We need a shielded RJ45 jack with the Ethernet magnetics built in. Makers of small switches, routers and management cards now fit a plain jack plus a separate transformer, and they've run out of board behind the panel. It's for 10/100 only, with no lamps and no power over the cable. Count on 2,000,000 a year, and it mustn't cost us more than 80 cents to make.

It has to drop onto boards that already exist, 1.6 mm thick and wave soldered, with the plug's latch towards the board. They have two plain 3.25 mm holes, 11.43 apart and 10.8 behind the jack's front. Eight 0.9 mm signal holes sit in two staggered rows 2.54 apart, pitch 2.54, stagger 1.27, the first row 6.35 behind the plain holes. In order they are TD+, TD-, RD+, two centre taps, RD-, unused and chassis. Two 1.6 mm chassis holes, 15.8 apart, are 3.05 behind the plain ones. Stay within 24 mm deep, 19 wide and 15 above the board, and under 7 g, because the placing heads lift it with a vacuum cup on its top.

Plugs are to IEC 60603-7, so at least 0.98 N on every contact, at most 20 N to push in, and 750 matings. People will shove a plug home with 30 N and yank the cord with 50 N. It works from 0 to 70 C. Cable and board must stay isolated to 1,500 V rms, with the usual 350 uH at 8 mA bias, and noise on the cable, spare wires included, must not get out. The plug's screen has to reach chassis. We're a connector maker: we don't wind coils, and our moulds can have four slides at most.

**Design reasoning**

Sizes are in mm. x runs back from the front, y across from the middle, and z from the jack's top towards the main board, so the jack is drawn upside down.

## What the brief fixes
The plug fixes the mouth (11.91 x 6.83), the keyway and eight contacts at 1.02 pitch. The main board fixes the posts, pins and shield tabs. The open questions are where the coils go, how a short spring gives 0.98 N, and how cable-side metal stays away from the rest. The load cases are a 30 N shove, a 50 N pull, solder heat and 1,500 V rms.

## Decisions

**1. The coils go behind the plug, stacked in pairs.** Each channel needs a transformer (3.8 across, 2 high) and a common-mode choke (3.4 across, 1.4 high).
- Above the plug, one layer of transformers and a 0.8 wall would make the jack 13.6 + 2.8 = 16.4 high, against 15.
- Beside it, the width would be 16.5 + 4.6 = 21.1, against 19.
- Behind it, there is room for one row of 4 x 4 nests ahead of the pins. A second row behind the pins would make 21.3 + 4 = 25.3 before its wall, against 24.

So each choke lies on its transformer: 3.4 of coils in a nest 4.1 deep.

**2. A small inner board joins contacts to coils.** Leads soldered straight to the contacts would leave no place for the noise termination: four 75 ohm resistors and a 1 nF, 2 kV capacitor to chassis. The 0.8 FR4 board carries these, though they aren't drawn, on the side away from the coils. Six link pins lead from it to the coils.

**3. Each contact bends along its whole length.** A plain arm of 5.3, pushed down by 1 mm, would see 3 x 110,000 x 0.35 x 1 / (2 x 5.3²), about 2,000 MPa. Our phosphor bronze yields at 620. The contact is therefore a hairpin that rests on the housing by its nose alone, so arm, bend and base all give. I estimate 1.2 N on a usual plug, still to be tested. At the bend that makes 1.2 x 6.1 / (0.65 x 0.35² / 6), about 550 MPa. With the arm's width of 0.49 there, it would be about 730, so the bend is 0.65 wide. A comb in the housing preloads the tips by 2.5 degrees and keeps them apart.

**4. The chamber's floor is a separate contact block.** Moulded into the housing, the contact slots would need steel blades 0.57 thick and nearly 10 long. In a separate block they are pulled through a thickness of only 2.05. The block's side rails carry the plug.

**5. Two stops serve all standard plugs.** The catch is at x 1.7, two steps are at 8.3 and the partition is at 10.3. The standard's plug has 5.77 to 6.02 from latch shoulders to stop faces, and a nose up to 2.34 longer. End play is then 8.6 - 8.36 = 0.24 at least and 6.6 - 5.77 = 0.83 at most.

**6. Pull and push go into two posts.** The 50 N pull shears two catch shoulders, each rooted along 1.12 + 1.2 over a length of 1.5: 25 / 3.5, about 7 MPa. Two four-lobed posts take it to the board at 50 / (2 x 4.8), about 5 MPa. Their lobes measure 3.29 at the board's face and crush in the 3.25 holes, which holds the jack for soldering.

**7. Only the coil box gets the dear resin.** Pins heated by solder would loosen in PA6, which melts near 220 C. The coil box is PPS-GF40. The housing and contact block grip no soldered pins, so the cost aim makes them PA6 V0.

**8. Air and solid walls isolate.** Link pins stand 17.15 - 15.2 - 0.45 = 1.5 from the nearest board pin. The test peaks at 2,120 V, or 1.4 kV per mm, about half of what air stands. About 0.7 of solid plastic parts the nests from the pins. Inside the nests, only wire insulation and silicone part the two sides.

**9. One folded sheet is screen, lid and ground.** The shield is 0.2 brass, nickel plated. At 0.4 it would weigh about 2.2 g more and take the jack to 7.8 g. Its plain top suits the vacuum cup. Two fingers in the mouth touch the plug's screen, and two tabs reach the chassis holes. A bronze ground link, squeezed against the rear wall, brings chassis to the inner board. The shield's front flap stands 0.2 above the housing's board face, so ribs of 0.3 keep it off the main board.

## Making
- **Housing:** injection mould parted at the board face, with four slides: mouth, rear and two small ones for the hook windows. The rear slide also forms the catches' back faces.
- **Contact block and coil box:** two-plate moulds, with all slots, nests and pin holes along the pull.
- **Shield:** progressive die. The rear wall and two side tabs stay open until it is on the jack.
- **Contacts and ground link:** progressive die and multi-slide. Contacts are plated reel to reel, with thick gold only where blades wipe; the link is tinned.
- **Pins:** stamped from brass on a carrier, tin over nickel.
- **Inner board:** etched, placed and reflowed in panels.
- **Bought:** wound and tested toroids, two of each kind, and the inner board's resistors and capacitor.

## Assembly
1. Press eight board pins (one of them the longer ground pin) and six link pins into the coil box.
2. Bed the coils, wrap their leads on the pins and dip solder. The wraps sit 1.1 clear of the box. Fill the nests with soft silicone, since hard resin strains ferrite.
3. Hold the contacts in a jig, set the inner board on their shoulders and solder.
4. Add the ground link and coil box, and solder their tails from below, where there is no plastic yet.
5. Press the contact block's two pegs into the inner board.
6. Push this module into the housing from behind until the box's hooks snap in.
7. Slide the shield on from the front, fold its rear wall until it latches, and clinch the tabs.
8. Gauge with a largest plug, then test continuity, inductance and isolation.

## Check against the brief
| Target | Verdict |
|---|---|
| 24 x 19 x 15 | Met: 21.3 deep, 16.5 over the rear flaps, 13.6 above the board |
| Under 7 g | Met: 5.6 g |
| Plug opening | Met: 11.91 x 6.83, narrowing by draft to about 11.83 x 6.79, still at least 0.15 over the plug |
| Existing boards | Fit met: pins 0.64 over corners in 0.9 holes, standing 2.2 through the board; tabs 1.3 wide in 1.6 holes. Wave soldering stays open, as the posts' tips can melt |
| 0.98 N per contact | To be tested: I estimate 1.04 N with the lowest plug, before the set that the highest plug leaves |
| 20 N to push in | To be tested: on a usual plug, eight contacts take about 8 x 1.2 x (sin 17.5° + 0.3 cos 17.5°) = 5.6 N, plus latch and fingers |
| 750 matings | To be tested |
| 30 N shove, 50 N pull | To be tested on soldered boards; worked shear is about 7 MPa at most, and the posts' bending is still to be worked out |
| 1,500 V rms; 350 uH at 8 mA; 0 to 70 C | To be tested; the test's 2,120 V peak exceeds the capacitor's 2 kV, so its maker must confirm that peak or a higher rating must go in |
| Noise and screen to chassis | Provided for; emission to be tested |
| Four slides, no winding | Met: four slides, bought coils |
| 80 cents, 2,000,000 a year | Not costed; served by PA6, spot gold, and a shield that needs no screws or welds. Part prices, cavities and assembly time at that volume must be worked out before tooling |

Weak spots that stay open:
- The margin on contact force is thin, so it must be measured on first samples.
- The highest plug, pressed onto the floor, bends the contacts by 2.5 + 15 degrees, against 2.5 + 10.5 for the usual one. That makes about 550 x 17.5 / 13 = 740 MPa, so they yield. They need a harder bronze, or a shape that still gives 0.98 N after that set.
- A plug lying against one wall can give that shield finger a small set. Its size must be worked out, and the brass made harder if a later plug's screen would lose touch.
- The comb's 0.45 ribs and the contact block's 0.29 teeth are thin to fill in PA6; first shots must prove them.
- The PA6 posts' tips stand 1.55 through the board and meet the solder wave for some seconds, above their melting point. The posts must end inside the board, or the housing needs a resin that melts higher, which first boards must prove.

design.py (build123d, millimetres) builds the pieces and their assembly, and ends with product, the parts list, where each made piece names the folder of its shop programs. Its other words: bodies: what moves as one, the first standing still; joins: how the copies of a body hold; flexible: thin and springy; cables: drawn only; order: each copy with the way it comes from, and how far; show: about six seconds of the product at work; stands: false if it is held, hung or bolted down; mounted: what a wall, door or bench holds; set: formed after fitting; part_of: the larger machine; limbs: a latch, tab or flap that bends as part of its piece; yearly: how many are made in a year; spec: the ratings, loads, sizes and flows of such a product.

FILE: design.py
"""Shielded RJ45 jack with integrated 10/100 magnetics, lying board face up. x: mouth to rear, y: across."""
from math import cos, radians, sin, tan

from build123d import *


LENGTH, WIDTH, FACE = 21.3, 16, 13.3  # over the shield; FACE is the height of the board face
DRAFT, PLAY, SNUG = 0.5, 0.05, 0.02
FIT = 0.13  # room between two mouldings
GRIP, BARB, BARB_L = 0.06, 0.1, 0.35  # metal pressed into plastic: interference of its shank, and its barbs
NYLON = "PA6 V0"
BOX_RESIN = "PPS-GF40"

# Plug chamber: RJ45 jack to IEC 60603-7, for a plug of 11.68 x 6.6
MOUTH_W, MOUTH_H, LATCH_W, LEVER_W, CONTACT_PITCH, PLUG_DRAFT = 11.91, 6.83, 6.3, 4.06, 1.02, 0.25
FLOOR, CATCH_Z, KEYWAY_Z = 2.8, 11.4, 12.6
ROOF = FLOOR + MOUTH_H
LEAD_IN, KEY_LEAD_IN = 0.5, 0.25
CATCH_X, STOP_X, STOP_Z = 1.7, 8.3, ROOF - 0.9  # the plug's 5.77 to 6.02 from latch shoulders to stop faces, and the latch's swing, lie between catch and stops
COMB_X, COMB_Z = 10.3, 3.1  # the plug's nose reaches 2.34 past its stop faces; the contacts' hairpins go in under the comb
LIP_X, SLOT_W = 1.7, 0.57
FLARE = (0.2, 0.1)  # lead-in at the rear of the comb
CONTACT_YS = [(i - 3.5) * CONTACT_PITCH for i in range(8)]

# Board face: the usual RJ45 footprint, for holes of 3.25 (posts), 0.9 (pins) and 1.6 (shield tabs)
POST_X, POST_Y, TAB_X = 10.8, 11.43 / 2, 13.85
PIN, PIN_PITCH, PIN_TOP, PIN_POINT = 0.45, 2.54, 17.4, (0.08, 0.3)
PIN_ROWS = (POST_X + 6.35, POST_X + 6.35 + PIN_PITCH)
PIN_HOLES = [(PIN_ROWS[(i + 1) % 2], (i - 4.5) * PIN_PITCH / 2) for i in range(10)]
PINS = PIN_HOLES[1:9]  # the outer two holes stay empty
POST_D, POST_TOP, POST_TIP, FLUTE_R, FLUTE_AT = 3.3, 16.75, (0.15, 0.4), 1.45, 2.4  # the lobes crush in their holes and hold the jack for soldering
RIB_X, RIB_W, RIB_H, RIB_DRAFT = (4.7, 14.9), 0.7, 0.3, 10

# Shield
SHEET, SHEET_R, RELIEF, SEAM = 0.2, 0.2, 0.2, 0.12  # relief slots beside the folds
SIDE, MID, BEND = WIDTH / 2, SHEET / 2, SHEET + SHEET_R
CORNER = BEND + PLAY  # where a fold ends short of the next
FLAP_L, FLAP_Y, FLAP_R = 2.9, 7.25, 0.3
WINDOW_Y, WINDOW_Z = (6.55, 3.5, 2.25), (2.2, 9.8, 11.5)  # the mouth and its two steps
FINGER_Z, FINGER_W, FINGER_SLIT, FINGER_R, FINGER_END_R = 6.2, 2.2, 0.25, 2, 0.9
FINGER_CREST, FINGER_TIP = (3.5, 5.7), (4.7, 6.2)  # a plug's screen pushes the crest out by 0.12, with 0.8 N; by 0.23 if it lies on the wall
CLINCH_X, CLINCH_L, CLINCH_DIP, CLINCH_NOTCH_Y, CLINCH_NOTCH_R = (8.9, 12.9), 1.3, 10, 6.2, 1.3
TAB_W, TAB_TOP, TAB_R = 1.3, 17.5, 0.6
BEAD_Z, BEAD_L, BEAD_W, BEAD_H = 14.7, 3.9, 0.25, 0.12
STEP_X, STEP_Z, REAR_Z = (15.6, 17.5), 12.4, 12.6
SKIRT_X, SKIRT_Z = (7.4, 10.2, 18.2), 2.85
WRAP_Y = SIDE + PLAY + SHEET  # the rear flaps lie outside the side walls
EYE_AT, EYE, LANCE, LANCE_RISE = (19.8, 10.8), (1.2, 1.4), 1, 16

# Housing
BODY_Y, WAIST_X, WAIST_Y, EDGE = SIDE - SHEET - FIT / 2, (16.4, 16.7), 7.55, 0.15
BODY_END = LENGTH - SHEET - 0.15  # the shield's rear wall can be pressed past its latch
RECESS_X, RECESS_Y, RECESS_D, WITNESS = (CLINCH_X[0] - RELIEF, CLINCH_X[1] + RELIEF), 6.45, 0.45, 0.06
GROOVE_Y, GROOVE_W, GROOVE_L = 6.9, 3.2, 6
TOOTH_X, TOOTH_W, LAST_TOOTH_W = [x - PIN / 2 - FIT for x in PIN_ROWS], 1.2, 0.75
BAY_X, BAY_Y, BAY_Z, WALL, INSIDE_R = 11.4, 6.8, 12.3, 1, 0.3  # rear chamber
BED, GUIDE_Z, CHANNEL_Y = 0.75, 1.25, 6.2  # channel of the contact block

# Contacts. Each rests on the bed by its nose alone, so that arm, hairpin and the whole base bend.
CONTACT_W, CONTACT_T, CONTACT_R, NOSE_X, NOSE_SLOPE = 0.49, 0.35, 0.7, 2.7, 10
KINK_X, SLOPE = 6, 28  # the arm clears the plug's body, and meets its blade at the standard's 13 to 24 degrees
NOSE_W, NECK_X = 0.65, (3.6, 4.2)  # the hairpin is wider than the arm, as the shop's bronze is softer than spring temper
BASE_W, BASE_SLOPE, BASE_Z, TAPER_X = 0.31, 9, 1.6, (4, 9)
TIP_X, TAIL_X, TAIL_TOP, TAIL_POINT, TAIL_SHOULDER = 10.9, 15.6, 4.1, 0.25, (0.7, 0.25)
PRELOAD, MATED, MATED_MOST = 2.5, 10.5, 15  # degrees bent by the comb, the usual plug and the highest plug on the floor
HAIRPIN_X, HAIRPIN_Z = NOSE_X + CONTACT_R + CONTACT_T, BED + CONTACT_R + CONTACT_T

# Contact block: its top is the floor of the plug chamber
BLOCK_Y, LEDGE_X, BLOCK_LEAD_IN = 4.9, 6.8, 0.25
NOSE_SLOT_W, POCKET_X, RAMP_X = NOSE_W + SLOT_W - CONTACT_W, (3.4, 6.5), 7.5  # ribs between the hairpins would be too thin to fill
TIE_X, TIE_Z, BLOCK_END = 12.4, 1.2, 13.4  # joins the ribs under the contacts
PEG_D, PEG_H, PEGS = 0.95, 1, [(12.75, side * 4.35) for side in (-1, 1)]  # six-sided, so that their corners crush in the inner board

# Inner board and coil box
BOARD_T, HOLES = 0.8, {"pin": 0.8, "leaf": 0.6, "peg": 0.8}
TAIL_SLOT, TAIL_SLOTS = (1, 0.5), [(TAIL_X - 0.15, y) for y in CONTACT_YS]  # plated slots leave a full ring at the contacts' pitch
BOARD_X, BOARD_TOP = (BAY_X + FIT, BODY_END), FLOOR + BOARD_T
NOTCH_Y, NOTCH_R = 4.1, 0.5  # in the board's front edge, for the tips of the bent contacts
BOX_Y, BOX_TOP, BOX_LEAD_IN = BAY_Y - FIT, BAY_Z - FIT, 0.3
RIM_Z, GRIP_Z, NEST_Z, NEST, NEST_R, CORING, FUNNEL = 7.2, 9.6, 11.3, 4, 0.8, 1, 0.12
RAIL_X, RAIL_H, HOOK_X, HOOK = 12.6, 1.5, (16.4, 17.7, 18), 0.4  # rails centre the box in the bay, and their hooks snap into its walls

# Pins as (lower end, upper end). Shoulders seat them on the box's rim, and a second one stands the long pins on the inner board
THROUGH_END, POST_END, SHOULDER, BARB_ZS = 2.2, 5.6, (1.1, 0.45), (0.5, 1.2)
BOARD_PIN, GROUND_PIN, LINK_PIN = (POST_END, PIN_TOP), (THROUGH_END, PIN_TOP), (THROUGH_END, GRIP_Z - RELIEF)
LINK_Y, LINK_XS = 5.6, (12.6, 13.9, 15.2)  # 1.5 from the chip-side pins, for isolation
LINKS = [(x, side * LINK_Y) for side in (-1, 1) for x in LINK_XS]  # the pair, then the centre tap; transmit side first

# Coils (outside, bore, height) and their leads. The wraps stand 1.1 clear of all plastic, for the solder bath
TRANSFORMER, CHOKE, COIL_X, COIL_Y, WIRE, WRAP_Z = (3.8, 1.2, 2), (3.4, 1.2, 1.4), 14.2, 2.45, 0.1, 6.1
TRANSFORMER_Z = NEST_Z - TRANSFORMER[2]
CHOKE_Z = TRANSFORMER_Z - CHOKE[2]

# Ground link: a hairpin squeezed by 0.65 between coil box and shield, with about 1.3 N and 450 MPa
LEAF_W, LEAF_T, LEAF_R, LEAF_TAIL_W, LEAF_LEAN, LEAF_PRELOAD = 1, 0.3, 0.6, 0.4, 4, 7.5
LEAF_BACK, LEAF_TOP, LEAF_TIP = 19, 10.7, (20.6, 4.3)
LEAF_AT = (LEAF_BACK + LEAF_T / 2, 5.7)

UP = (Align.CENTER, Align.CENTER, Align.MIN)


def both_sides(half):
    """An outline that is symmetric about its second axis, from its right half."""
    return half + [(-a, *rest) for a, *rest in reversed(half)]


def rise(start, x, angle):
    """The point at x on a line that leaves the start at this angle."""
    return x, start[1] + (x - start[0]) * tan(radians(angle))


# Outlines of the shield's walls; a third number rounds that corner
SIDE_WALL = [  # x, z
    (0, CORNER), (BEND, CORNER), (BEND + RELIEF, SHEET + SNUG), (SKIRT_X[0] - SEAM, SHEET + SEAM),
    (SKIRT_X[1] - SEAM / 2, SKIRT_Z + SEAM), (LENGTH - BEND, SKIRT_Z + SEAM), (LENGTH - BEND, REAR_Z), (SKIRT_X[2], REAR_Z),
    (STEP_X[1], STEP_Z), (STEP_X[0], STEP_Z, MID), (STEP_X[0], FACE, MID), (TAB_X + TAB_W / 2, FACE, MID),
    (TAB_X + TAB_W / 2, TAB_TOP, TAB_R), (TAB_X - TAB_W / 2, TAB_TOP, TAB_R), (TAB_X - TAB_W / 2, FACE - BEND - RELIEF),
    (CLINCH_X[0] - RELIEF, FACE - BEND - RELIEF), (CLINCH_X[0] - RELIEF, FACE), (0, FACE)]
SKIRT = [(SKIRT_X[0], 0), (SKIRT_X[0], BEND), (SKIRT_X[1], SKIRT_Z, FLAP_R), (SKIRT_X[2], SKIRT_Z, SHEET),
         (LENGTH - CORNER, BEND), (LENGTH - CORNER, 0)]
REAR_FLAP = [(LENGTH, CORNER), (LENGTH - BEND, CORNER), (SKIRT_X[2], SKIRT_Z + BEND, SHEET), (SKIRT_X[2], REAR_Z, MID), (LENGTH, REAR_Z)]
WINDOW = both_sides([  # y, z
    (WINDOW_Y[0], WINDOW_Z[0], SHEET), (WINDOW_Y[0], WINDOW_Z[1], MID), (WINDOW_Y[1], WINDOW_Z[1], MID),
    (WINDOW_Y[1], WINDOW_Z[2], MID), (WINDOW_Y[2], WINDOW_Z[2], MID), (WINDOW_Y[2], FACE + SHEET)])

# Mid-lines of the bent strips
FINGER = [(MID, WINDOW_Y[0] + FINGER_SLIT + RELIEF), (MID, WINDOW_Y[0]), FINGER_CREST, FINGER_TIP]  # x, y
CLINCH = [(SIDE - MID, FACE - 1), (SIDE - MID, FACE - MID),
          (SIDE - MID - CLINCH_L * cos(radians(CLINCH_DIP)), FACE - MID - CLINCH_L * sin(radians(CLINCH_DIP)))]  # y, z
APEX = rise((HAIRPIN_X, HAIRPIN_Z), HAIRPIN_X - (CONTACT_R + CONTACT_T / 2) / sin(radians(NOSE_SLOPE - BASE_SLOPE) / 2)
            * cos(radians(NOSE_SLOPE + BASE_SLOPE) / 2), (NOSE_SLOPE + BASE_SLOPE) / 2)  # where base and arm would meet
KNEE, KINK = rise(APEX, APEX[0] + (BASE_Z - APEX[1]) / tan(radians(BASE_SLOPE)), BASE_SLOPE), rise(APEX, KINK_X, NOSE_SLOPE)
CONTACT = [(TAIL_X, TAIL_TOP), (TAIL_X, BASE_Z), KNEE, APEX, KINK, rise(KINK, TIP_X, SLOPE)]  # x, z
LEAF_APEX = (LEAF_AT[0], LEAF_TOP - LEAF_R - LEAF_T + (LEAF_R + LEAF_T / 2) / tan(radians(LEAF_LEAN / 2)))
CREST_X = LENGTH - SHEET - LEAF_T / 2 + SNUG
LEAF = [(LEAF_AT[0], THROUGH_END), LEAF_APEX, (CREST_X, LEAF_APEX[1] - (CREST_X - LEAF_AT[0]) / tan(radians(LEAF_LEAN))), LEAF_TIP]  # x, z

# Half outlines of the springs' tails, from tip to shoulder: y, z
CONTACT_TAIL = [(BASE_W / 2 - PLAY, TAIL_TOP), (BASE_W / 2, TAIL_TOP - TAIL_POINT), (BASE_W / 2, FLOOR), (TAIL_SHOULDER[0] / 2, FLOOR),
                (TAIL_SHOULDER[0] / 2, FLOOR - TAIL_SHOULDER[1])]
LEAF_TAIL = [(LEAF_TAIL_W / 2, THROUGH_END), (LEAF_TAIL_W / 2, BOARD_TOP)]


def contact_top(x):
    """Height of a contact's upper face."""
    return rise(KINK, x, SLOPE)[1] + CONTACT_T / 2 / cos(radians(SLOPE))


def outline(points):
    """A polygon whose corners with a third number are rounded to that radius."""
    with BuildSketch() as sketch:
        with BuildLine():
            Polyline([p[:2] for p in points], close=True)
        make_face()
        for a, b, *radius in points:
            if radius:
                fillet(sketch.vertices().sort_by_distance((a, b, 0))[0], radius[0])
    return sketch.sketch


def strip(path, thickness, radii):
    """The section of a strip that is bent along a mid-line, with these inside radii."""
    with BuildSketch() as sketch:
        with BuildLine():
            FilletPolyline(path, radius=[r + thickness / 2 for r in radii])
        trace(line_width=thickness)
    return sketch.sketch


def span(a, b, mode=Mode.ADD):
    """A rectangle from one corner to the other, in the sketch that is open."""
    with Locations(((a[0] + b[0]) / 2, (a[1] + b[1]) / 2)):
        Rectangle(abs(b[0] - a[0]), abs(b[1] - a[1]), mode=mode)


def teeth(play):
    """The toothed seam round the pins, on the coil box's side of it."""
    with BuildSketch() as sketch:
        span((TOOTH_X[0] + play, -BAY_Y + play), (BODY_END, BAY_Y - play))
        for k, (_, y) in enumerate(PIN_HOLES[::2]):
            with Locations((TOOTH_X[1] + play, y)):
                Rectangle(2 * PIN_PITCH, (TOOTH_W if k else LAST_TOOTH_W) + 2 * play, align=(Align.MAX, Align.CENTER), mode=Mode.SUBTRACT)
    return sketch.sketch


def locating_post():
    radius, height = POST_D / 2, POST_TOP - FACE + RECESS_D
    lean = height * tan(radians(DRAFT))
    with BuildPart() as post:
        with BuildSketch(Plane.XZ):
            Polygon((0, 0), (radius, 0), (radius - lean, height - POST_TIP[1]), (radius - lean - POST_TIP[0], height), (0, height), align=None)
        revolve(axis=Axis.Z)
        with PolarLocations(FLUTE_AT, 4, start_angle=45):
            Cone(FLUTE_R, FLUTE_R + lean, height, align=UP, mode=Mode.SUBTRACT)
    return post.part


def plug_chamber():
    """The room for the plug and the shield's fingers."""
    with BuildPart() as room:
        with BuildSketch(Plane.YZ.offset(CATCH_X)) as opening:
            span((-MOUTH_W / 2, FLOOR), (MOUTH_W / 2, ROOF))
        extrude(amount=-CATCH_X, taper=-PLUG_DRAFT)
        extrude(opening.sketch, amount=COMB_X - CATCH_X, taper=PLUG_DRAFT)
        with BuildSketch(Plane.YZ.offset(STOP_X)):
            for side in (-1, 1):  # the plug's nose passes between the two stops
                span((side * (LATCH_W / 2 + FIT), STOP_Z), (side * SIDE, FACE))
        extrude(amount=COMB_X, taper=-PLUG_DRAFT, mode=Mode.SUBTRACT)
        with BuildSketch(Plane.YZ.offset(CATCH_X)):
            span((-LATCH_W / 2, STOP_Z), (LATCH_W / 2, CATCH_Z))
            span((-LEVER_W / 2, STOP_Z), (LEVER_W / 2, KEYWAY_Z))
        extrude(amount=-CATCH_X)
        for width, high, lead, rise in ((MOUTH_W, ROOF, LEAD_IN, 0), (LATCH_W, CATCH_Z, KEY_LEAD_IN, 0), (LEVER_W, KEYWAY_Z, KEY_LEAD_IN, KEY_LEAD_IN)):
            with BuildSketch(Plane.YZ.offset(SHEET + lead)):
                span((-width / 2, FLOOR), (width / 2, high))
            with BuildSketch(Plane.YZ.offset(SHEET)):
                span((-width / 2 - lead, FLOOR - lead), (width / 2 + lead, high + rise))
            loft()
        with BuildSketch(Plane.YZ.offset(GROOVE_L)):
            span((-GROOVE_Y, FINGER_Z - GROOVE_W / 2), (GROOVE_Y, FINGER_Z + GROOVE_W / 2))
        extrude(amount=-GROOVE_L, taper=-DRAFT)
    return room.part


def rear_chamber():
    """All that is cored from behind: bay, comb slots, latch pocket, block channel and two corings"""
    with BuildPart() as room:
        with BuildSketch(Plane.YZ.offset(BAY_X)):
            span((-BAY_Y, FLOOR), (BAY_Y, BAY_Z))
        extrude(amount=LENGTH - BAY_X, taper=-DRAFT)
        with BuildSketch(Plane.YZ.offset(COMB_X)):
            span((-BLOCK_Y, FLOOR), (BLOCK_Y, COMB_Z))
        extrude(amount=BAY_X - COMB_X, taper=-DRAFT)
        with BuildSketch(*[Plane.XZ.offset(y) for y in CONTACT_YS]):  # the contacts bear on the sloping roofs of the slots
            Polygon((COMB_X, FLOOR), (BAY_X, FLOOR), (BAY_X, contact_top(BAY_X)), (COMB_X, contact_top(COMB_X)), align=None)
        extrude(amount=SLOT_W / 2, both=True)
        with BuildSketch(Plane.XY.offset(FLOOR)):
            with Locations([(BAY_X, y) for y in CONTACT_YS]):
                Polygon((-FLARE[0], -SLOT_W / 2), (0, -SLOT_W / 2 - FLARE[1]), (0, SLOT_W / 2 + FLARE[1]), (-FLARE[0], SLOT_W / 2), align=None)
        extrude(amount=contact_top(COMB_X) - FLOOR)
        with BuildSketch(Plane.YZ.offset(CATCH_X)):
            span((-LATCH_W / 2, ROOF - PLAY), (LATCH_W / 2, KEYWAY_Z))
        extrude(amount=LENGTH, taper=-DRAFT)
        with BuildSketch(Plane.YZ.offset(LIP_X)):
            span((-BLOCK_Y - PLAY, BED), (BLOCK_Y + PLAY, GUIDE_Z))
            span((-CHANNEL_Y, GUIDE_Z), (CHANNEL_Y, FLOOR + PLAY))
        extrude(amount=LENGTH, taper=-PLUG_DRAFT)
        with BuildSketch(Plane.YZ.offset(SHEET + WALL)) as corings:
            for side in (-1, 1):
                span((side * (LATCH_W / 2 + WALL), ROOF + WALL), (side * CHANNEL_Y, BAY_Z - RECESS_D))
            fillet(corings.vertices(), INSIDE_R)
        extrude(amount=BAY_X, taper=-DRAFT)
    return room.part


def hook_window():
    """The opening in a side wall for a hook of the coil box"""
    with BuildPart() as window:
        with BuildSketch(Plane.XZ.offset(-BAY_Y)):
            span((HOOK_X[0] - RELIEF, RIM_Z - RELIEF), (HOOK_X[2] + FIT, RIM_Z + RAIL_H + RELIEF))
        extrude(amount=-WIDTH)
    return window.part


def make_housing():
    with BuildPart() as housing:
        with BuildSketch(Plane.XY.offset(FACE)):
            half = [(SHEET, BODY_Y), (WAIST_X[0], BODY_Y), (WAIST_X[1], WAIST_Y), (BODY_END, WAIST_Y)]
            Polygon([(x, -y) for x, y in half] + half[::-1], align=None)
        extrude(amount=SHEET - FACE, taper=DRAFT)
        chamfer(housing.faces().sort_by(Axis.X)[0].edges() + housing.faces().sort_by(Axis.Z)[0].edges(), EDGE)
        add([plug_chamber(), rear_chamber(), hook_window(), hook_window().mirror(Plane.XZ)], mode=Mode.SUBTRACT)

        # Board face: toothed opening, recesses for the clinched tabs, standoffs and posts
        with BuildSketch(Plane.XY.offset(BAY_Z)):
            add(teeth(0))
        extrude(amount=FACE - BAY_Z, mode=Mode.SUBTRACT)
        with BuildSketch(Plane.XY.offset(FACE)):
            for side in (-1, 1):
                span((RECESS_X[0], side * RECESS_Y), (RECESS_X[1], side * SIDE))
        extrude(amount=-RECESS_D, mode=Mode.SUBTRACT)
        with BuildSketch(Plane.XY.offset(FACE)):
            for y in (-POST_Y, POST_Y):
                span((RIB_X[0], y - RIB_W / 2), (RIB_X[1], y + RIB_W / 2))
        extrude(amount=RIB_H, taper=RIB_DRAFT)
        with Locations((POST_X, 0, FACE)):  # fine raised line between the posts
            Box(WITNESS, 2 * POST_Y, WITNESS)
        with Locations((POST_X, -POST_Y, FACE - RECESS_D), (POST_X, POST_Y, FACE - RECESS_D)):
            add(locating_post())
    return housing.part


def wall(section, plane, shape):
    """A bent section, drawn out along its plane's normal and trimmed to an outline seen from the side."""
    with BuildPart() as part:
        with BuildSketch(plane):
            add(section)
        extrude(amount=LENGTH)
        with BuildSketch(Plane.XZ):
            add(shape)
        extrude(amount=-WIDTH, mode=Mode.INTERSECT)
    return part.part


def shield_rear():
    """Half of the rear wall, with its flap and eye."""
    with BuildSketch() as flap:
        add(outline(REAR_FLAP))
        with Locations(EYE_AT):
            RectangleRounded(*EYE, SHEET / 2, mode=Mode.SUBTRACT)
    return wall(strip([(LENGTH - MID, 0), (LENGTH - MID, WRAP_Y - MID), (SKIRT_X[2], WRAP_Y - MID)], SHEET, [SHEET_R]), Plane.XY, flap.sketch)

def shield_shell():
    """Half of the shield, without the rear wall and side tab that are closed on the jack."""
    outside = Plane.XZ.offset(-SIDE)
    with BuildPart() as shell:
        # Front and side wall
        add(wall(strip([(MID, 0), (MID, SIDE - MID), (LENGTH, SIDE - MID)], SHEET, [SHEET_R]), Plane.XY, outline(SIDE_WALL)))
        with BuildSketch(Plane.YZ):
            span((0, FACE - SHEET_R - MID), (FLAP_Y + RELIEF, FACE))
        extrude(amount=SHEET, mode=Mode.SUBTRACT)

        # Front flap, the wall that lies on the floor, and its skirt
        with BuildSketch(Plane.XZ):
            add(strip([(FLAP_L, FACE + MID), (MID, FACE + MID), (MID, ROOF)], SHEET, [SHEET_R]))
        extrude(amount=-FLAP_Y)
        fillet(shell.edges().filter_by(Axis.Z).sort_by_distance((FLAP_L, FLAP_Y, FACE + MID))[0], FLAP_R)
        with BuildSketch(Plane.XZ):
            add(strip([(MID, WINDOW_Z[0]), (MID, MID), (LENGTH - BEND, MID)], SHEET, [SHEET_R]))
        extrude(amount=CORNER - SIDE)
        with BuildSketch():
            span((CORNER, 0), (SKIRT_X[0] - RELIEF, SIDE))
        extrude(amount=SHEET)
        add(wall(strip([(0, MID), (SIDE - MID, MID), (SIDE - MID, SKIRT_Z)], SHEET, [SHEET_R]), Plane.YZ, outline(SKIRT)))

        # Mouth and finger
        with BuildSketch(Plane.YZ):
            add(outline(WINDOW))
            with Locations((0, FINGER_Z)):
                Rectangle(2 * (WINDOW_Y[0] + FINGER_SLIT), FINGER_W + 2 * RELIEF)
        extrude(amount=BEND, mode=Mode.SUBTRACT)
        low, high = FINGER_Z - FINGER_W / 2, FINGER_Z + FINGER_W / 2
        add(wall(strip(FINGER, SHEET, [SHEET_R, FINGER_R]), Plane.XY,
                 outline([(0, low), (FINGER_TIP[0], low, FINGER_END_R), (FINGER_TIP[0], high, FINGER_END_R), (0, high)])))

        # Bead in the solder tab
        for depth, mode in ((0, Mode.ADD), (SHEET, Mode.SUBTRACT)):
            with BuildSketch(outside.offset(depth)):
                with Locations((TAB_X, BEAD_Z)):
                    SlotOverall(BEAD_L + 2 * BEAD_H, BEAD_W + 2 * BEAD_H, rotation=90)
            extrude(amount=-BEAD_H, taper=45, mode=mode)

        # Lance that latches in the rear flap's eye
        with BuildSketch(outside):
            with Locations(EYE_AT):
                Rectangle(LANCE, LANCE)
        extrude(amount=SHEET, mode=Mode.SUBTRACT)
        root = Vector(EYE_AT[0] + LANCE / 2, SIDE - MID)
        with BuildSketch(Plane.XY.offset(EYE_AT[1])):
            add(strip([root + (RELIEF, 0), root, root + Vector(-LANCE, 0).rotate(Axis.Z, -LANCE_RISE)], SHEET, [SHEET_R]))
        extrude(amount=LANCE / 2 - SNUG, both=True)
    return shell.part


def make_shield():
    with BuildPart() as shield:
        with BuildSketch(Plane.YZ.offset(CLINCH_X[0])):
            add(strip(CLINCH, SHEET, [SHEET_R]))
        extrude(amount=CLINCH_X[1] - CLINCH_X[0])
        with Locations((POST_X, CLINCH_NOTCH_Y, FACE)):
            Cylinder(CLINCH_NOTCH_R, 2, mode=Mode.SUBTRACT)
        with BuildSketch(Plane.XZ):
            add(strip([(LENGTH - 1, MID), (LENGTH - MID, MID), (LENGTH - MID, 1)], SHEET, [SHEET_R]))
        extrude(amount=CORNER - SIDE)
        add([shield_shell(), shield_rear()])
        mirror(about=Plane.XZ)
    return shield.part


def make_contact():
    with BuildPart() as contact:
        with BuildSketch(Plane.XZ):
            add(strip(CONTACT, CONTACT_T, [CONTACT_R] * 4))
        extrude(amount=NOSE_W / 2, both=True)
        for low, high, start, width in ((BED, HAIRPIN_Z, TAPER_X, BASE_W), (HAIRPIN_Z, ROOF, NECK_X, CONTACT_W),
                                        (HAIRPIN_Z, TAIL_TOP, (BAY_X, BLOCK_END), BASE_W)):  # base and arm narrow as their load falls
            with BuildSketch(Plane.XY.offset(low)):
                Polygon((start[0], NOSE_W / 2), (start[1], width / 2), (LENGTH, width / 2), (LENGTH, NOSE_W / 2), align=None)
                mirror(about=Plane.XZ)
            extrude(amount=high - low, mode=Mode.SUBTRACT)
        with BuildSketch(Plane.XY.offset(FLOOR)):
            span((BLOCK_END, -CONTACT_W), (LENGTH, CONTACT_W))
        extrude(amount=TAIL_TOP, mode=Mode.SUBTRACT)
        with BuildSketch(Plane.YZ.offset(TAIL_X)):
            add(outline(both_sides(CONTACT_TAIL)))
        extrude(amount=CONTACT_T / 2, both=True)
    return contact.part


def make_ground_link():
    with BuildPart() as link:
        with BuildSketch(Plane.XZ):
            add(strip(LEAF, LEAF_T, [LEAF_R] * 2))
        extrude(amount=LEAF_W / 2, both=True)
        with BuildSketch(Plane.YZ.offset(LEAF_AT[0])):
            span((-LEAF_W, THROUGH_END), (LEAF_W, BOARD_TOP))
            add(outline(both_sides(LEAF_TAIL)), mode=Mode.SUBTRACT)
        extrude(amount=LEAF_T, both=True, mode=Mode.SUBTRACT)
    return link.part


def make_contact_block():
    with BuildPart() as block:
        with BuildSketch(Plane.XY.offset(HAIRPIN_Z)):  # ledges that hold it down in the housing
            span((LEDGE_X, FIT - CHANNEL_Y), (BAY_X, CHANNEL_Y - FIT))
        extrude(amount=FLOOR - HAIRPIN_Z)
        chamfer(block.faces().sort_by(Axis.X)[0].edges().sort_by(Axis.Z)[-1], BLOCK_LEAD_IN)
        with BuildSketch(Plane.XY.offset(BED)):
            span((LIP_X + FIT, -BLOCK_Y), (BLOCK_END, BLOCK_Y))
        extrude(amount=FLOOR - BED)
        chamfer(block.faces().sort_by(Axis.X)[0].edges(), BLOCK_LEAD_IN)
        with BuildSketch(*[Plane.XZ.offset(y) for y in CONTACT_YS]):
            span((LIP_X, HAIRPIN_Z), (BLOCK_END, FLOOR))
            span((NOSE_X - FIT, BED), (TIE_X, FLOOR))
            span((TIE_X, TIE_Z), (BLOCK_END, FLOOR))
        extrude(amount=SLOT_W / 2, both=True, mode=Mode.SUBTRACT)
        with BuildSketch(*[Plane.XZ.offset(y) for y in CONTACT_YS]):
            span((NOSE_X - FIT, BED), (POCKET_X[1], FLOOR))
        extrude(amount=NOSE_SLOT_W / 2, both=True, mode=Mode.SUBTRACT)
        with BuildSketch(Plane.XZ):  # short teeth part the contacts' noses, and the ribs ramp up behind them; the rails outside carry the plug all the way
            Polygon((LIP_X, HAIRPIN_Z), (POCKET_X[1], HAIRPIN_Z), (RAMP_X, FLOOR), (LIP_X, FLOOR), align=None)
            span((POCKET_X[0], BED), (POCKET_X[1], FLOOR))
        extrude(amount=CONTACT_YS[-1], both=True, mode=Mode.SUBTRACT)
        with BuildSketch(Plane.XY.offset(FLOOR)):
            with Locations(PEGS):
                RegularPolygon(PEG_D / 2, 6)
        extrude(amount=PEG_H)
        chamfer(block.edges().group_by(Axis.Z)[-1], EDGE)
    return block.part


def box_cores():
    """All that is cored from the rim: a closed nest for each channel's coils, a slot between the pin rows, the ground link's corner and the pin holes."""
    with BuildPart() as cores:
        with BuildSketch(Plane.XY.offset(NEST_Z)):
            with Locations((COIL_X, -COIL_Y), (COIL_X, COIL_Y)):
                RectangleRounded(NEST, NEST, NEST_R)
            with Locations((sum(PIN_ROWS) / 2, 0)):
                RectangleRounded(CORING, 2 * PINS[7][1], INSIDE_R)
            span((LEAF_BACK - PLAY, LEAF_AT[1] - LEAF_W / 2 - PLAY), (LENGTH, SIDE))
        extrude(amount=RIM_Z - NEST_Z, taper=-DRAFT)
        with BuildSketch(Plane.XY.offset(RIM_Z)):
            with Locations(PIN_HOLES + LINKS):
                Rectangle(PIN - GRIP, PIN - GRIP)
        extrude(amount=GRIP_Z - RIM_Z)
        with BuildSketch(Plane.XY.offset(RIM_Z)):
            with Locations(PINS + LINKS):
                Rectangle(PIN - GRIP + 2 * FUNNEL, PIN - GRIP + 2 * FUNNEL)
        extrude(amount=2 * FUNNEL, taper=30)
    return cores.part


def make_coil_box():
    rail = [rise((BAY_X, BAY_Y - SNUG), x, DRAFT) for x in (RAIL_X, *HOOK_X)]
    with BuildPart() as box:
        with BuildSketch(Plane.XY.offset(RIM_Z)) as plan:
            span((BAY_X, -BOX_Y), (BODY_END, BOX_Y))
            chamfer(plan.vertices().group_by(Axis.X)[0], BOX_LEAD_IN)
        extrude(amount=FACE - RIM_Z, taper=DRAFT)
        with BuildSketch(Plane.XY.offset(BOX_TOP)):
            span((0, -SIDE), (LENGTH, SIDE))
            add(teeth(FIT), mode=Mode.SUBTRACT)
        extrude(amount=FACE - BOX_TOP, mode=Mode.SUBTRACT)
        with BuildSketch(Plane.XY.offset(RIM_Z)):
            half = [(BAY_X + BOX_LEAD_IN, BOX_Y), *rail[:2], *[(x, y + HOOK) for x, y in rail[2:]]]
            Polygon([(x, -y) for x, y in half] + half[::-1], align=None)
        extrude(amount=RAIL_H)
        add(box_cores(), mode=Mode.SUBTRACT)
        with BuildSketch(Plane.XY.offset(GRIP_Z)):  # above their grip the pins are only guided
            with Locations(PIN_HOLES):
                Rectangle(PIN + SNUG, PIN + SNUG)
        extrude(amount=FACE - GRIP_Z, mode=Mode.SUBTRACT)
    return box.part


def pin_side(low, high):
    """Half of a pin's outline, with its shoulders and barbs."""
    (inset, point), (width, height), side = PIN_POINT, SHOULDER, PIN / 2
    points = [(side - inset, low), (side, low + point)]
    for z in (BOARD_TOP, RIM_Z - height):
        if z > low:
            points += [(side, z), (width / 2, z), (width / 2, z + height), (side, z + height)]
    for z in BARB_ZS:
        points += [(side, RIM_Z + z), (side + BARB, RIM_Z + z), (side, RIM_Z + z + BARB_L)]
    return [(y, z - low) for y, z in points + [(side, high - point), (side - inset, high)]]


def square_pin(ends):
    with BuildPart() as pin:
        with BuildSketch(Plane.YZ):
            Polygon(both_sides(pin_side(*ends)), align=None)
        extrude(amount=PIN / 2, both=True)
    return pin.part


def make_board_pin():
    return square_pin(BOARD_PIN)


def make_ground_pin():
    return square_pin(GROUND_PIN)


def make_link_pin():
    return square_pin(LINK_PIN)


def make_inner_board():
    """Drawn parts side up; in the jack it lies turned over, so its y is the jack's -y."""
    with BuildPart() as board:
        with BuildSketch():
            span((BOARD_X[0], -BOX_Y), (BOARD_X[1], BOX_Y))
            with Locations((BOARD_X[0], 0)):
                SlotOverall(2 * NOTCH_Y, 2 * NOTCH_R, rotation=90, mode=Mode.SUBTRACT)
            with Locations(TAIL_SLOTS):
                SlotOverall(*TAIL_SLOT, mode=Mode.SUBTRACT)
            for places, kind in ((LINKS + PINS[7:], "pin"), ([LEAF_AT], "leaf"), (PEGS, "peg")):
                with Locations([(x, -y) for x, y in places]):
                    Circle(HOLES[kind] / 2, mode=Mode.SUBTRACT)
        extrude(amount=BOARD_T)
    return board.part


def wound_toroid(outside, bore, height):
    """Core and turns as one smooth ring"""
    with BuildPart() as toroid:
        with BuildSketch(Plane.XZ):
            with Locations((bore / 2, 0)):
                RectangleRounded((outside - bore) / 2, height, INSIDE_R, align=Align.MIN)
        revolve(axis=Axis.Z)
    return toroid.part


def make_transformer():
    return wound_toroid(*TRANSFORMER)


def make_choke():
    return wound_toroid(*CHOKE)


if __name__ == "__main__":
    contact, board_pin, link_pin, transformer, choke = make_contact(), make_board_pin(), make_link_pin(), make_transformer(), make_choke()
    assembly = Compound(children=[
        Location((0, 0, 0)) * make_housing(),  # Housing-1
        Location((0, 0, 0)) * make_shield(),  # Shield-1
        Location((0, 0, 0)) * make_contact_block(),  # Contact block-1
        *[Location((0, y, 0)) * contact for y in CONTACT_YS],  # Contact
        Location((0, 0, BOARD_TOP), (180, 0, 0)) * make_inner_board(),  # Inner board-1
        Location((0, LEAF_AT[1], 0)) * make_ground_link(),  # Ground link-1
        Location((0, 0, 0)) * make_coil_box(),  # Coil box-1
        *[Location((x, y, POST_END)) * board_pin for x, y in PINS[:7]],  # Board pin
        Location((*PINS[7], THROUGH_END)) * make_ground_pin(),  # Ground pin-1
        *[Location((x, y, THROUGH_END)) * link_pin for x, y in LINKS],  # Link pin
        *[Location((COIL_X, y, TRANSFORMER_Z)) * transformer for y in (-COIL_Y, COIL_Y)],  # Transformer
        *[Location((COIL_X, y, CHOKE_Z)) * choke for y in (-COIL_Y, COIL_Y)],  # Choke
    ])


def copies(name, count):
    return [f"{name}-{n + 1}" for n in range(count)]


CONTACTS, BOARD_PINS, LINK_PINS = copies("Contact", 8), copies("Board pin", 7) + ["Ground pin-1"], copies("Link pin", 6)

# A contact bends all along its arm, hairpin and base
LIMBS = [{"name": f"contact {n + 1}", "of": copy, "box": [[NOSE_X - PLAY, -CONTACT_W, HAIRPIN_Z], [BAY_X, CONTACT_W, contact_top(BAY_X)]],
          "at": [NOSE_X + CONTACT_T / 2, 0, HAIRPIN_Z], "axis": [0, 1, 0], "range": [0, MATED_MOST]} for n, copy in enumerate(CONTACTS)]


def channel_leads(side, links, pins):
    """Enamelled wires of one channel: choke and cable-side tap to link pins, chip side to board pins, transformer to choke."""
    def rim(size, z, angle):
        return [COIL_X + size[0] / 2 * cos(radians(angle)), side * (COIL_Y + size[0] / 2 * sin(radians(angle))), z + size[2] / 2]

    transformer, choke, down = (TRANSFORMER, TRANSFORMER_Z), (CHOKE, CHOKE_Z), [0, 0, -1]
    runs = [(rim(*coil, angle), [x, y - side * PIN / 2, WRAP_Z], [0, side, 0]) for coil, angle, (x, y) in zip((choke, choke, transformer), (135, 105, 70), links)]
    runs += [(rim(*transformer, angle), [PINS[n - 1][0] - PIN / 2, PINS[n - 1][1], WRAP_Z], [1, 0, 0]) for n, angle in pins.items()]
    routes = [[(start, down), ([*start[:2], RIM_Z], down), (end, way)] for start, end, way in runs]
    routes += [[(rim(*transformer, angle), down), (rim(*choke, angle), down)] for angle in (170, 190)]
    return [{"d": WIRE, "finish": "copper", "through": [["jack", *place] for place in route]} for route in routes]


# Board pins: 1 TD+, 2 TD-, 3 RD+, 4 and 5 centre taps, 6 RD-, 7 unused, 8 chassis; each with the angle at which its lead leaves the core.
# The leads are wrapped round their pins and dip soldered; here they end at the pins' faces
LEADS = channel_leads(-1, LINKS[:3], {1: 40, 2: 20, 4: -60}) + channel_leads(1, LINKS[3:], {3: -75, 5: -45, 6: -15})

product = {
    "name": "Shielded RJ45 jack with integrated magnetics",
    "yearly": 2000000,
    "part_of": "Ethernet switch main board",
    "pieces": {
        "Housing": {"folder": "housing", "material": NYLON, "finish": "#17181d plastic"},
        "Shield": {"folder": "shield", "material": "brass C260", "finish": "nickel", "set": True},
        "Contact block": {"folder": "contact_block", "material": NYLON, "finish": "#17181d plastic"},
        "Contact": {"folder": "contact", "material": "phosphor bronze", "finish": "gold", "flexible": True},
        "Inner board": {"folder": "inner_board", "material": "FR4", "finish": "green plastic"},
        "Ground link": {"folder": "ground_link", "material": "phosphor bronze", "finish": "tin", "flexible": True},
        "Coil box": {"folder": "coil_box", "material": BOX_RESIN, "finish": "#17181d plastic"},
        "Board pin": {"folder": "board_pin", "material": "brass C260", "finish": "tin"},
        "Ground pin": {"folder": "ground_pin", "material": "brass C260", "finish": "tin"},
        "Link pin": {"folder": "link_pin", "material": "brass C260", "finish": "tin"},
        "Transformer": {"bought": "wound toroid pulse transformer 1CT:1CT 350 uH 1500 Vrms, 3.8 x 2", "material": "ferrite", "finish": "copper", "grams": 0.09},
        "Choke": {"bought": "wound toroid common-mode choke, two wires, 3.4 x 1.4", "material": "ferrite", "finish": "copper", "grams": 0.05},
    },
    "bodies": {"jack": ["Housing-1"]},
    "joins": [
        ["Contact block-1", "Inner board-1", "press"],
        ["Coil box-1", "Housing-1", "snap"],
        *[[p, "Coil box-1", "press"] for p in BOARD_PINS + LINK_PINS],
        *[[c, "Inner board-1", "solder"] for c in CONTACTS + LINK_PINS + ["Ground pin-1", "Ground link-1"]],
        *[[t, "Coil box-1", "glue"] for t in copies("Transformer", 2)],  # each nest is filled with soft silicone, which isn't drawn
        *[[c, t, "glue"] for c, t in zip(copies("Choke", 2), copies("Transformer", 2))],
        ["Shield-1", "Housing-1", "crimp"],  # no grip all round: two tabs are folded into recesses and the rear wall is latched shut
    ],
    "limbs": LIMBS,
    "cables": LEADS,
    "order": [
        {"group": "coils", "steps": [
            {"put": ["Coil box-1"]},
            {"put": BOARD_PINS, "from": [0, 0, -1], "travel": 12},
            {"put": LINK_PINS, "from": [0, 0, -1], "travel": 8},
            {"put": copies("Transformer", 2), "from": [0, 0, -1], "travel": 10},
            {"put": copies("Choke", 2), "from": [0, 0, -1], "travel": 8}]},
        {"group": "module", "steps": [
            {"put": ["Inner board-1"]},
            {"put": CONTACTS, "from": [0, 0, -1], "travel": 7},  # a jig holds them at pitch, and they are soldered from above
            {"put": ["Ground link-1"], "from": [0, 0, 1], "travel": 5},
            {"put": ["@coils"], "from": [0, 0, 1], "travel": 10},  # soldered from below, where no plastic is yet
            {"put": ["Contact block-1"], "from": [0, 0, -1], "travel": 5}]},
        {"put": ["Housing-1"]},
        {"put": ["@module"], "from": [1, 0, 0], "travel": 22},
        {"put": ["Shield-1"], "from": [-1, 0, 0], "travel": 36},  # then its rear wall is folded shut and its tabs are clinched
    ],
    "show": [{"move": {limb["name"]: angle for limb in LIMBS}, "seconds": 1.5} for angle in (MATED, 0, MATED, 0)],
    "stands": False,
    "mounted": ["Housing-1", "Shield-1", *BOARD_PINS],  # by posts, solder tabs and pins; a worn jack is desoldered and replaced whole

    "spec": {"size": [LENGTH, 2 * WRAP_Y, TAB_TOP], "grams": 5.6, "watts": 0.05, "mates": [["Housing-1", "RJ45 jack"]],
             "amps": {"Contact-1": 0.1, "Board pin-1": 0.1},
             "loads": [{"on": "Housing-1", "newtons": 30, "way": [1, 0, 0], "at": [COMB_X, 0, STOP_Z]},  # a plug is pushed home
                       {"on": "Housing-1", "newtons": 50, "way": [-1, 0, 0], "at": [CATCH_X, (LATCH_W + LEVER_W) / 4, (CATCH_Z + KEYWAY_Z) / 2]}]},  # its cord is pulled
}
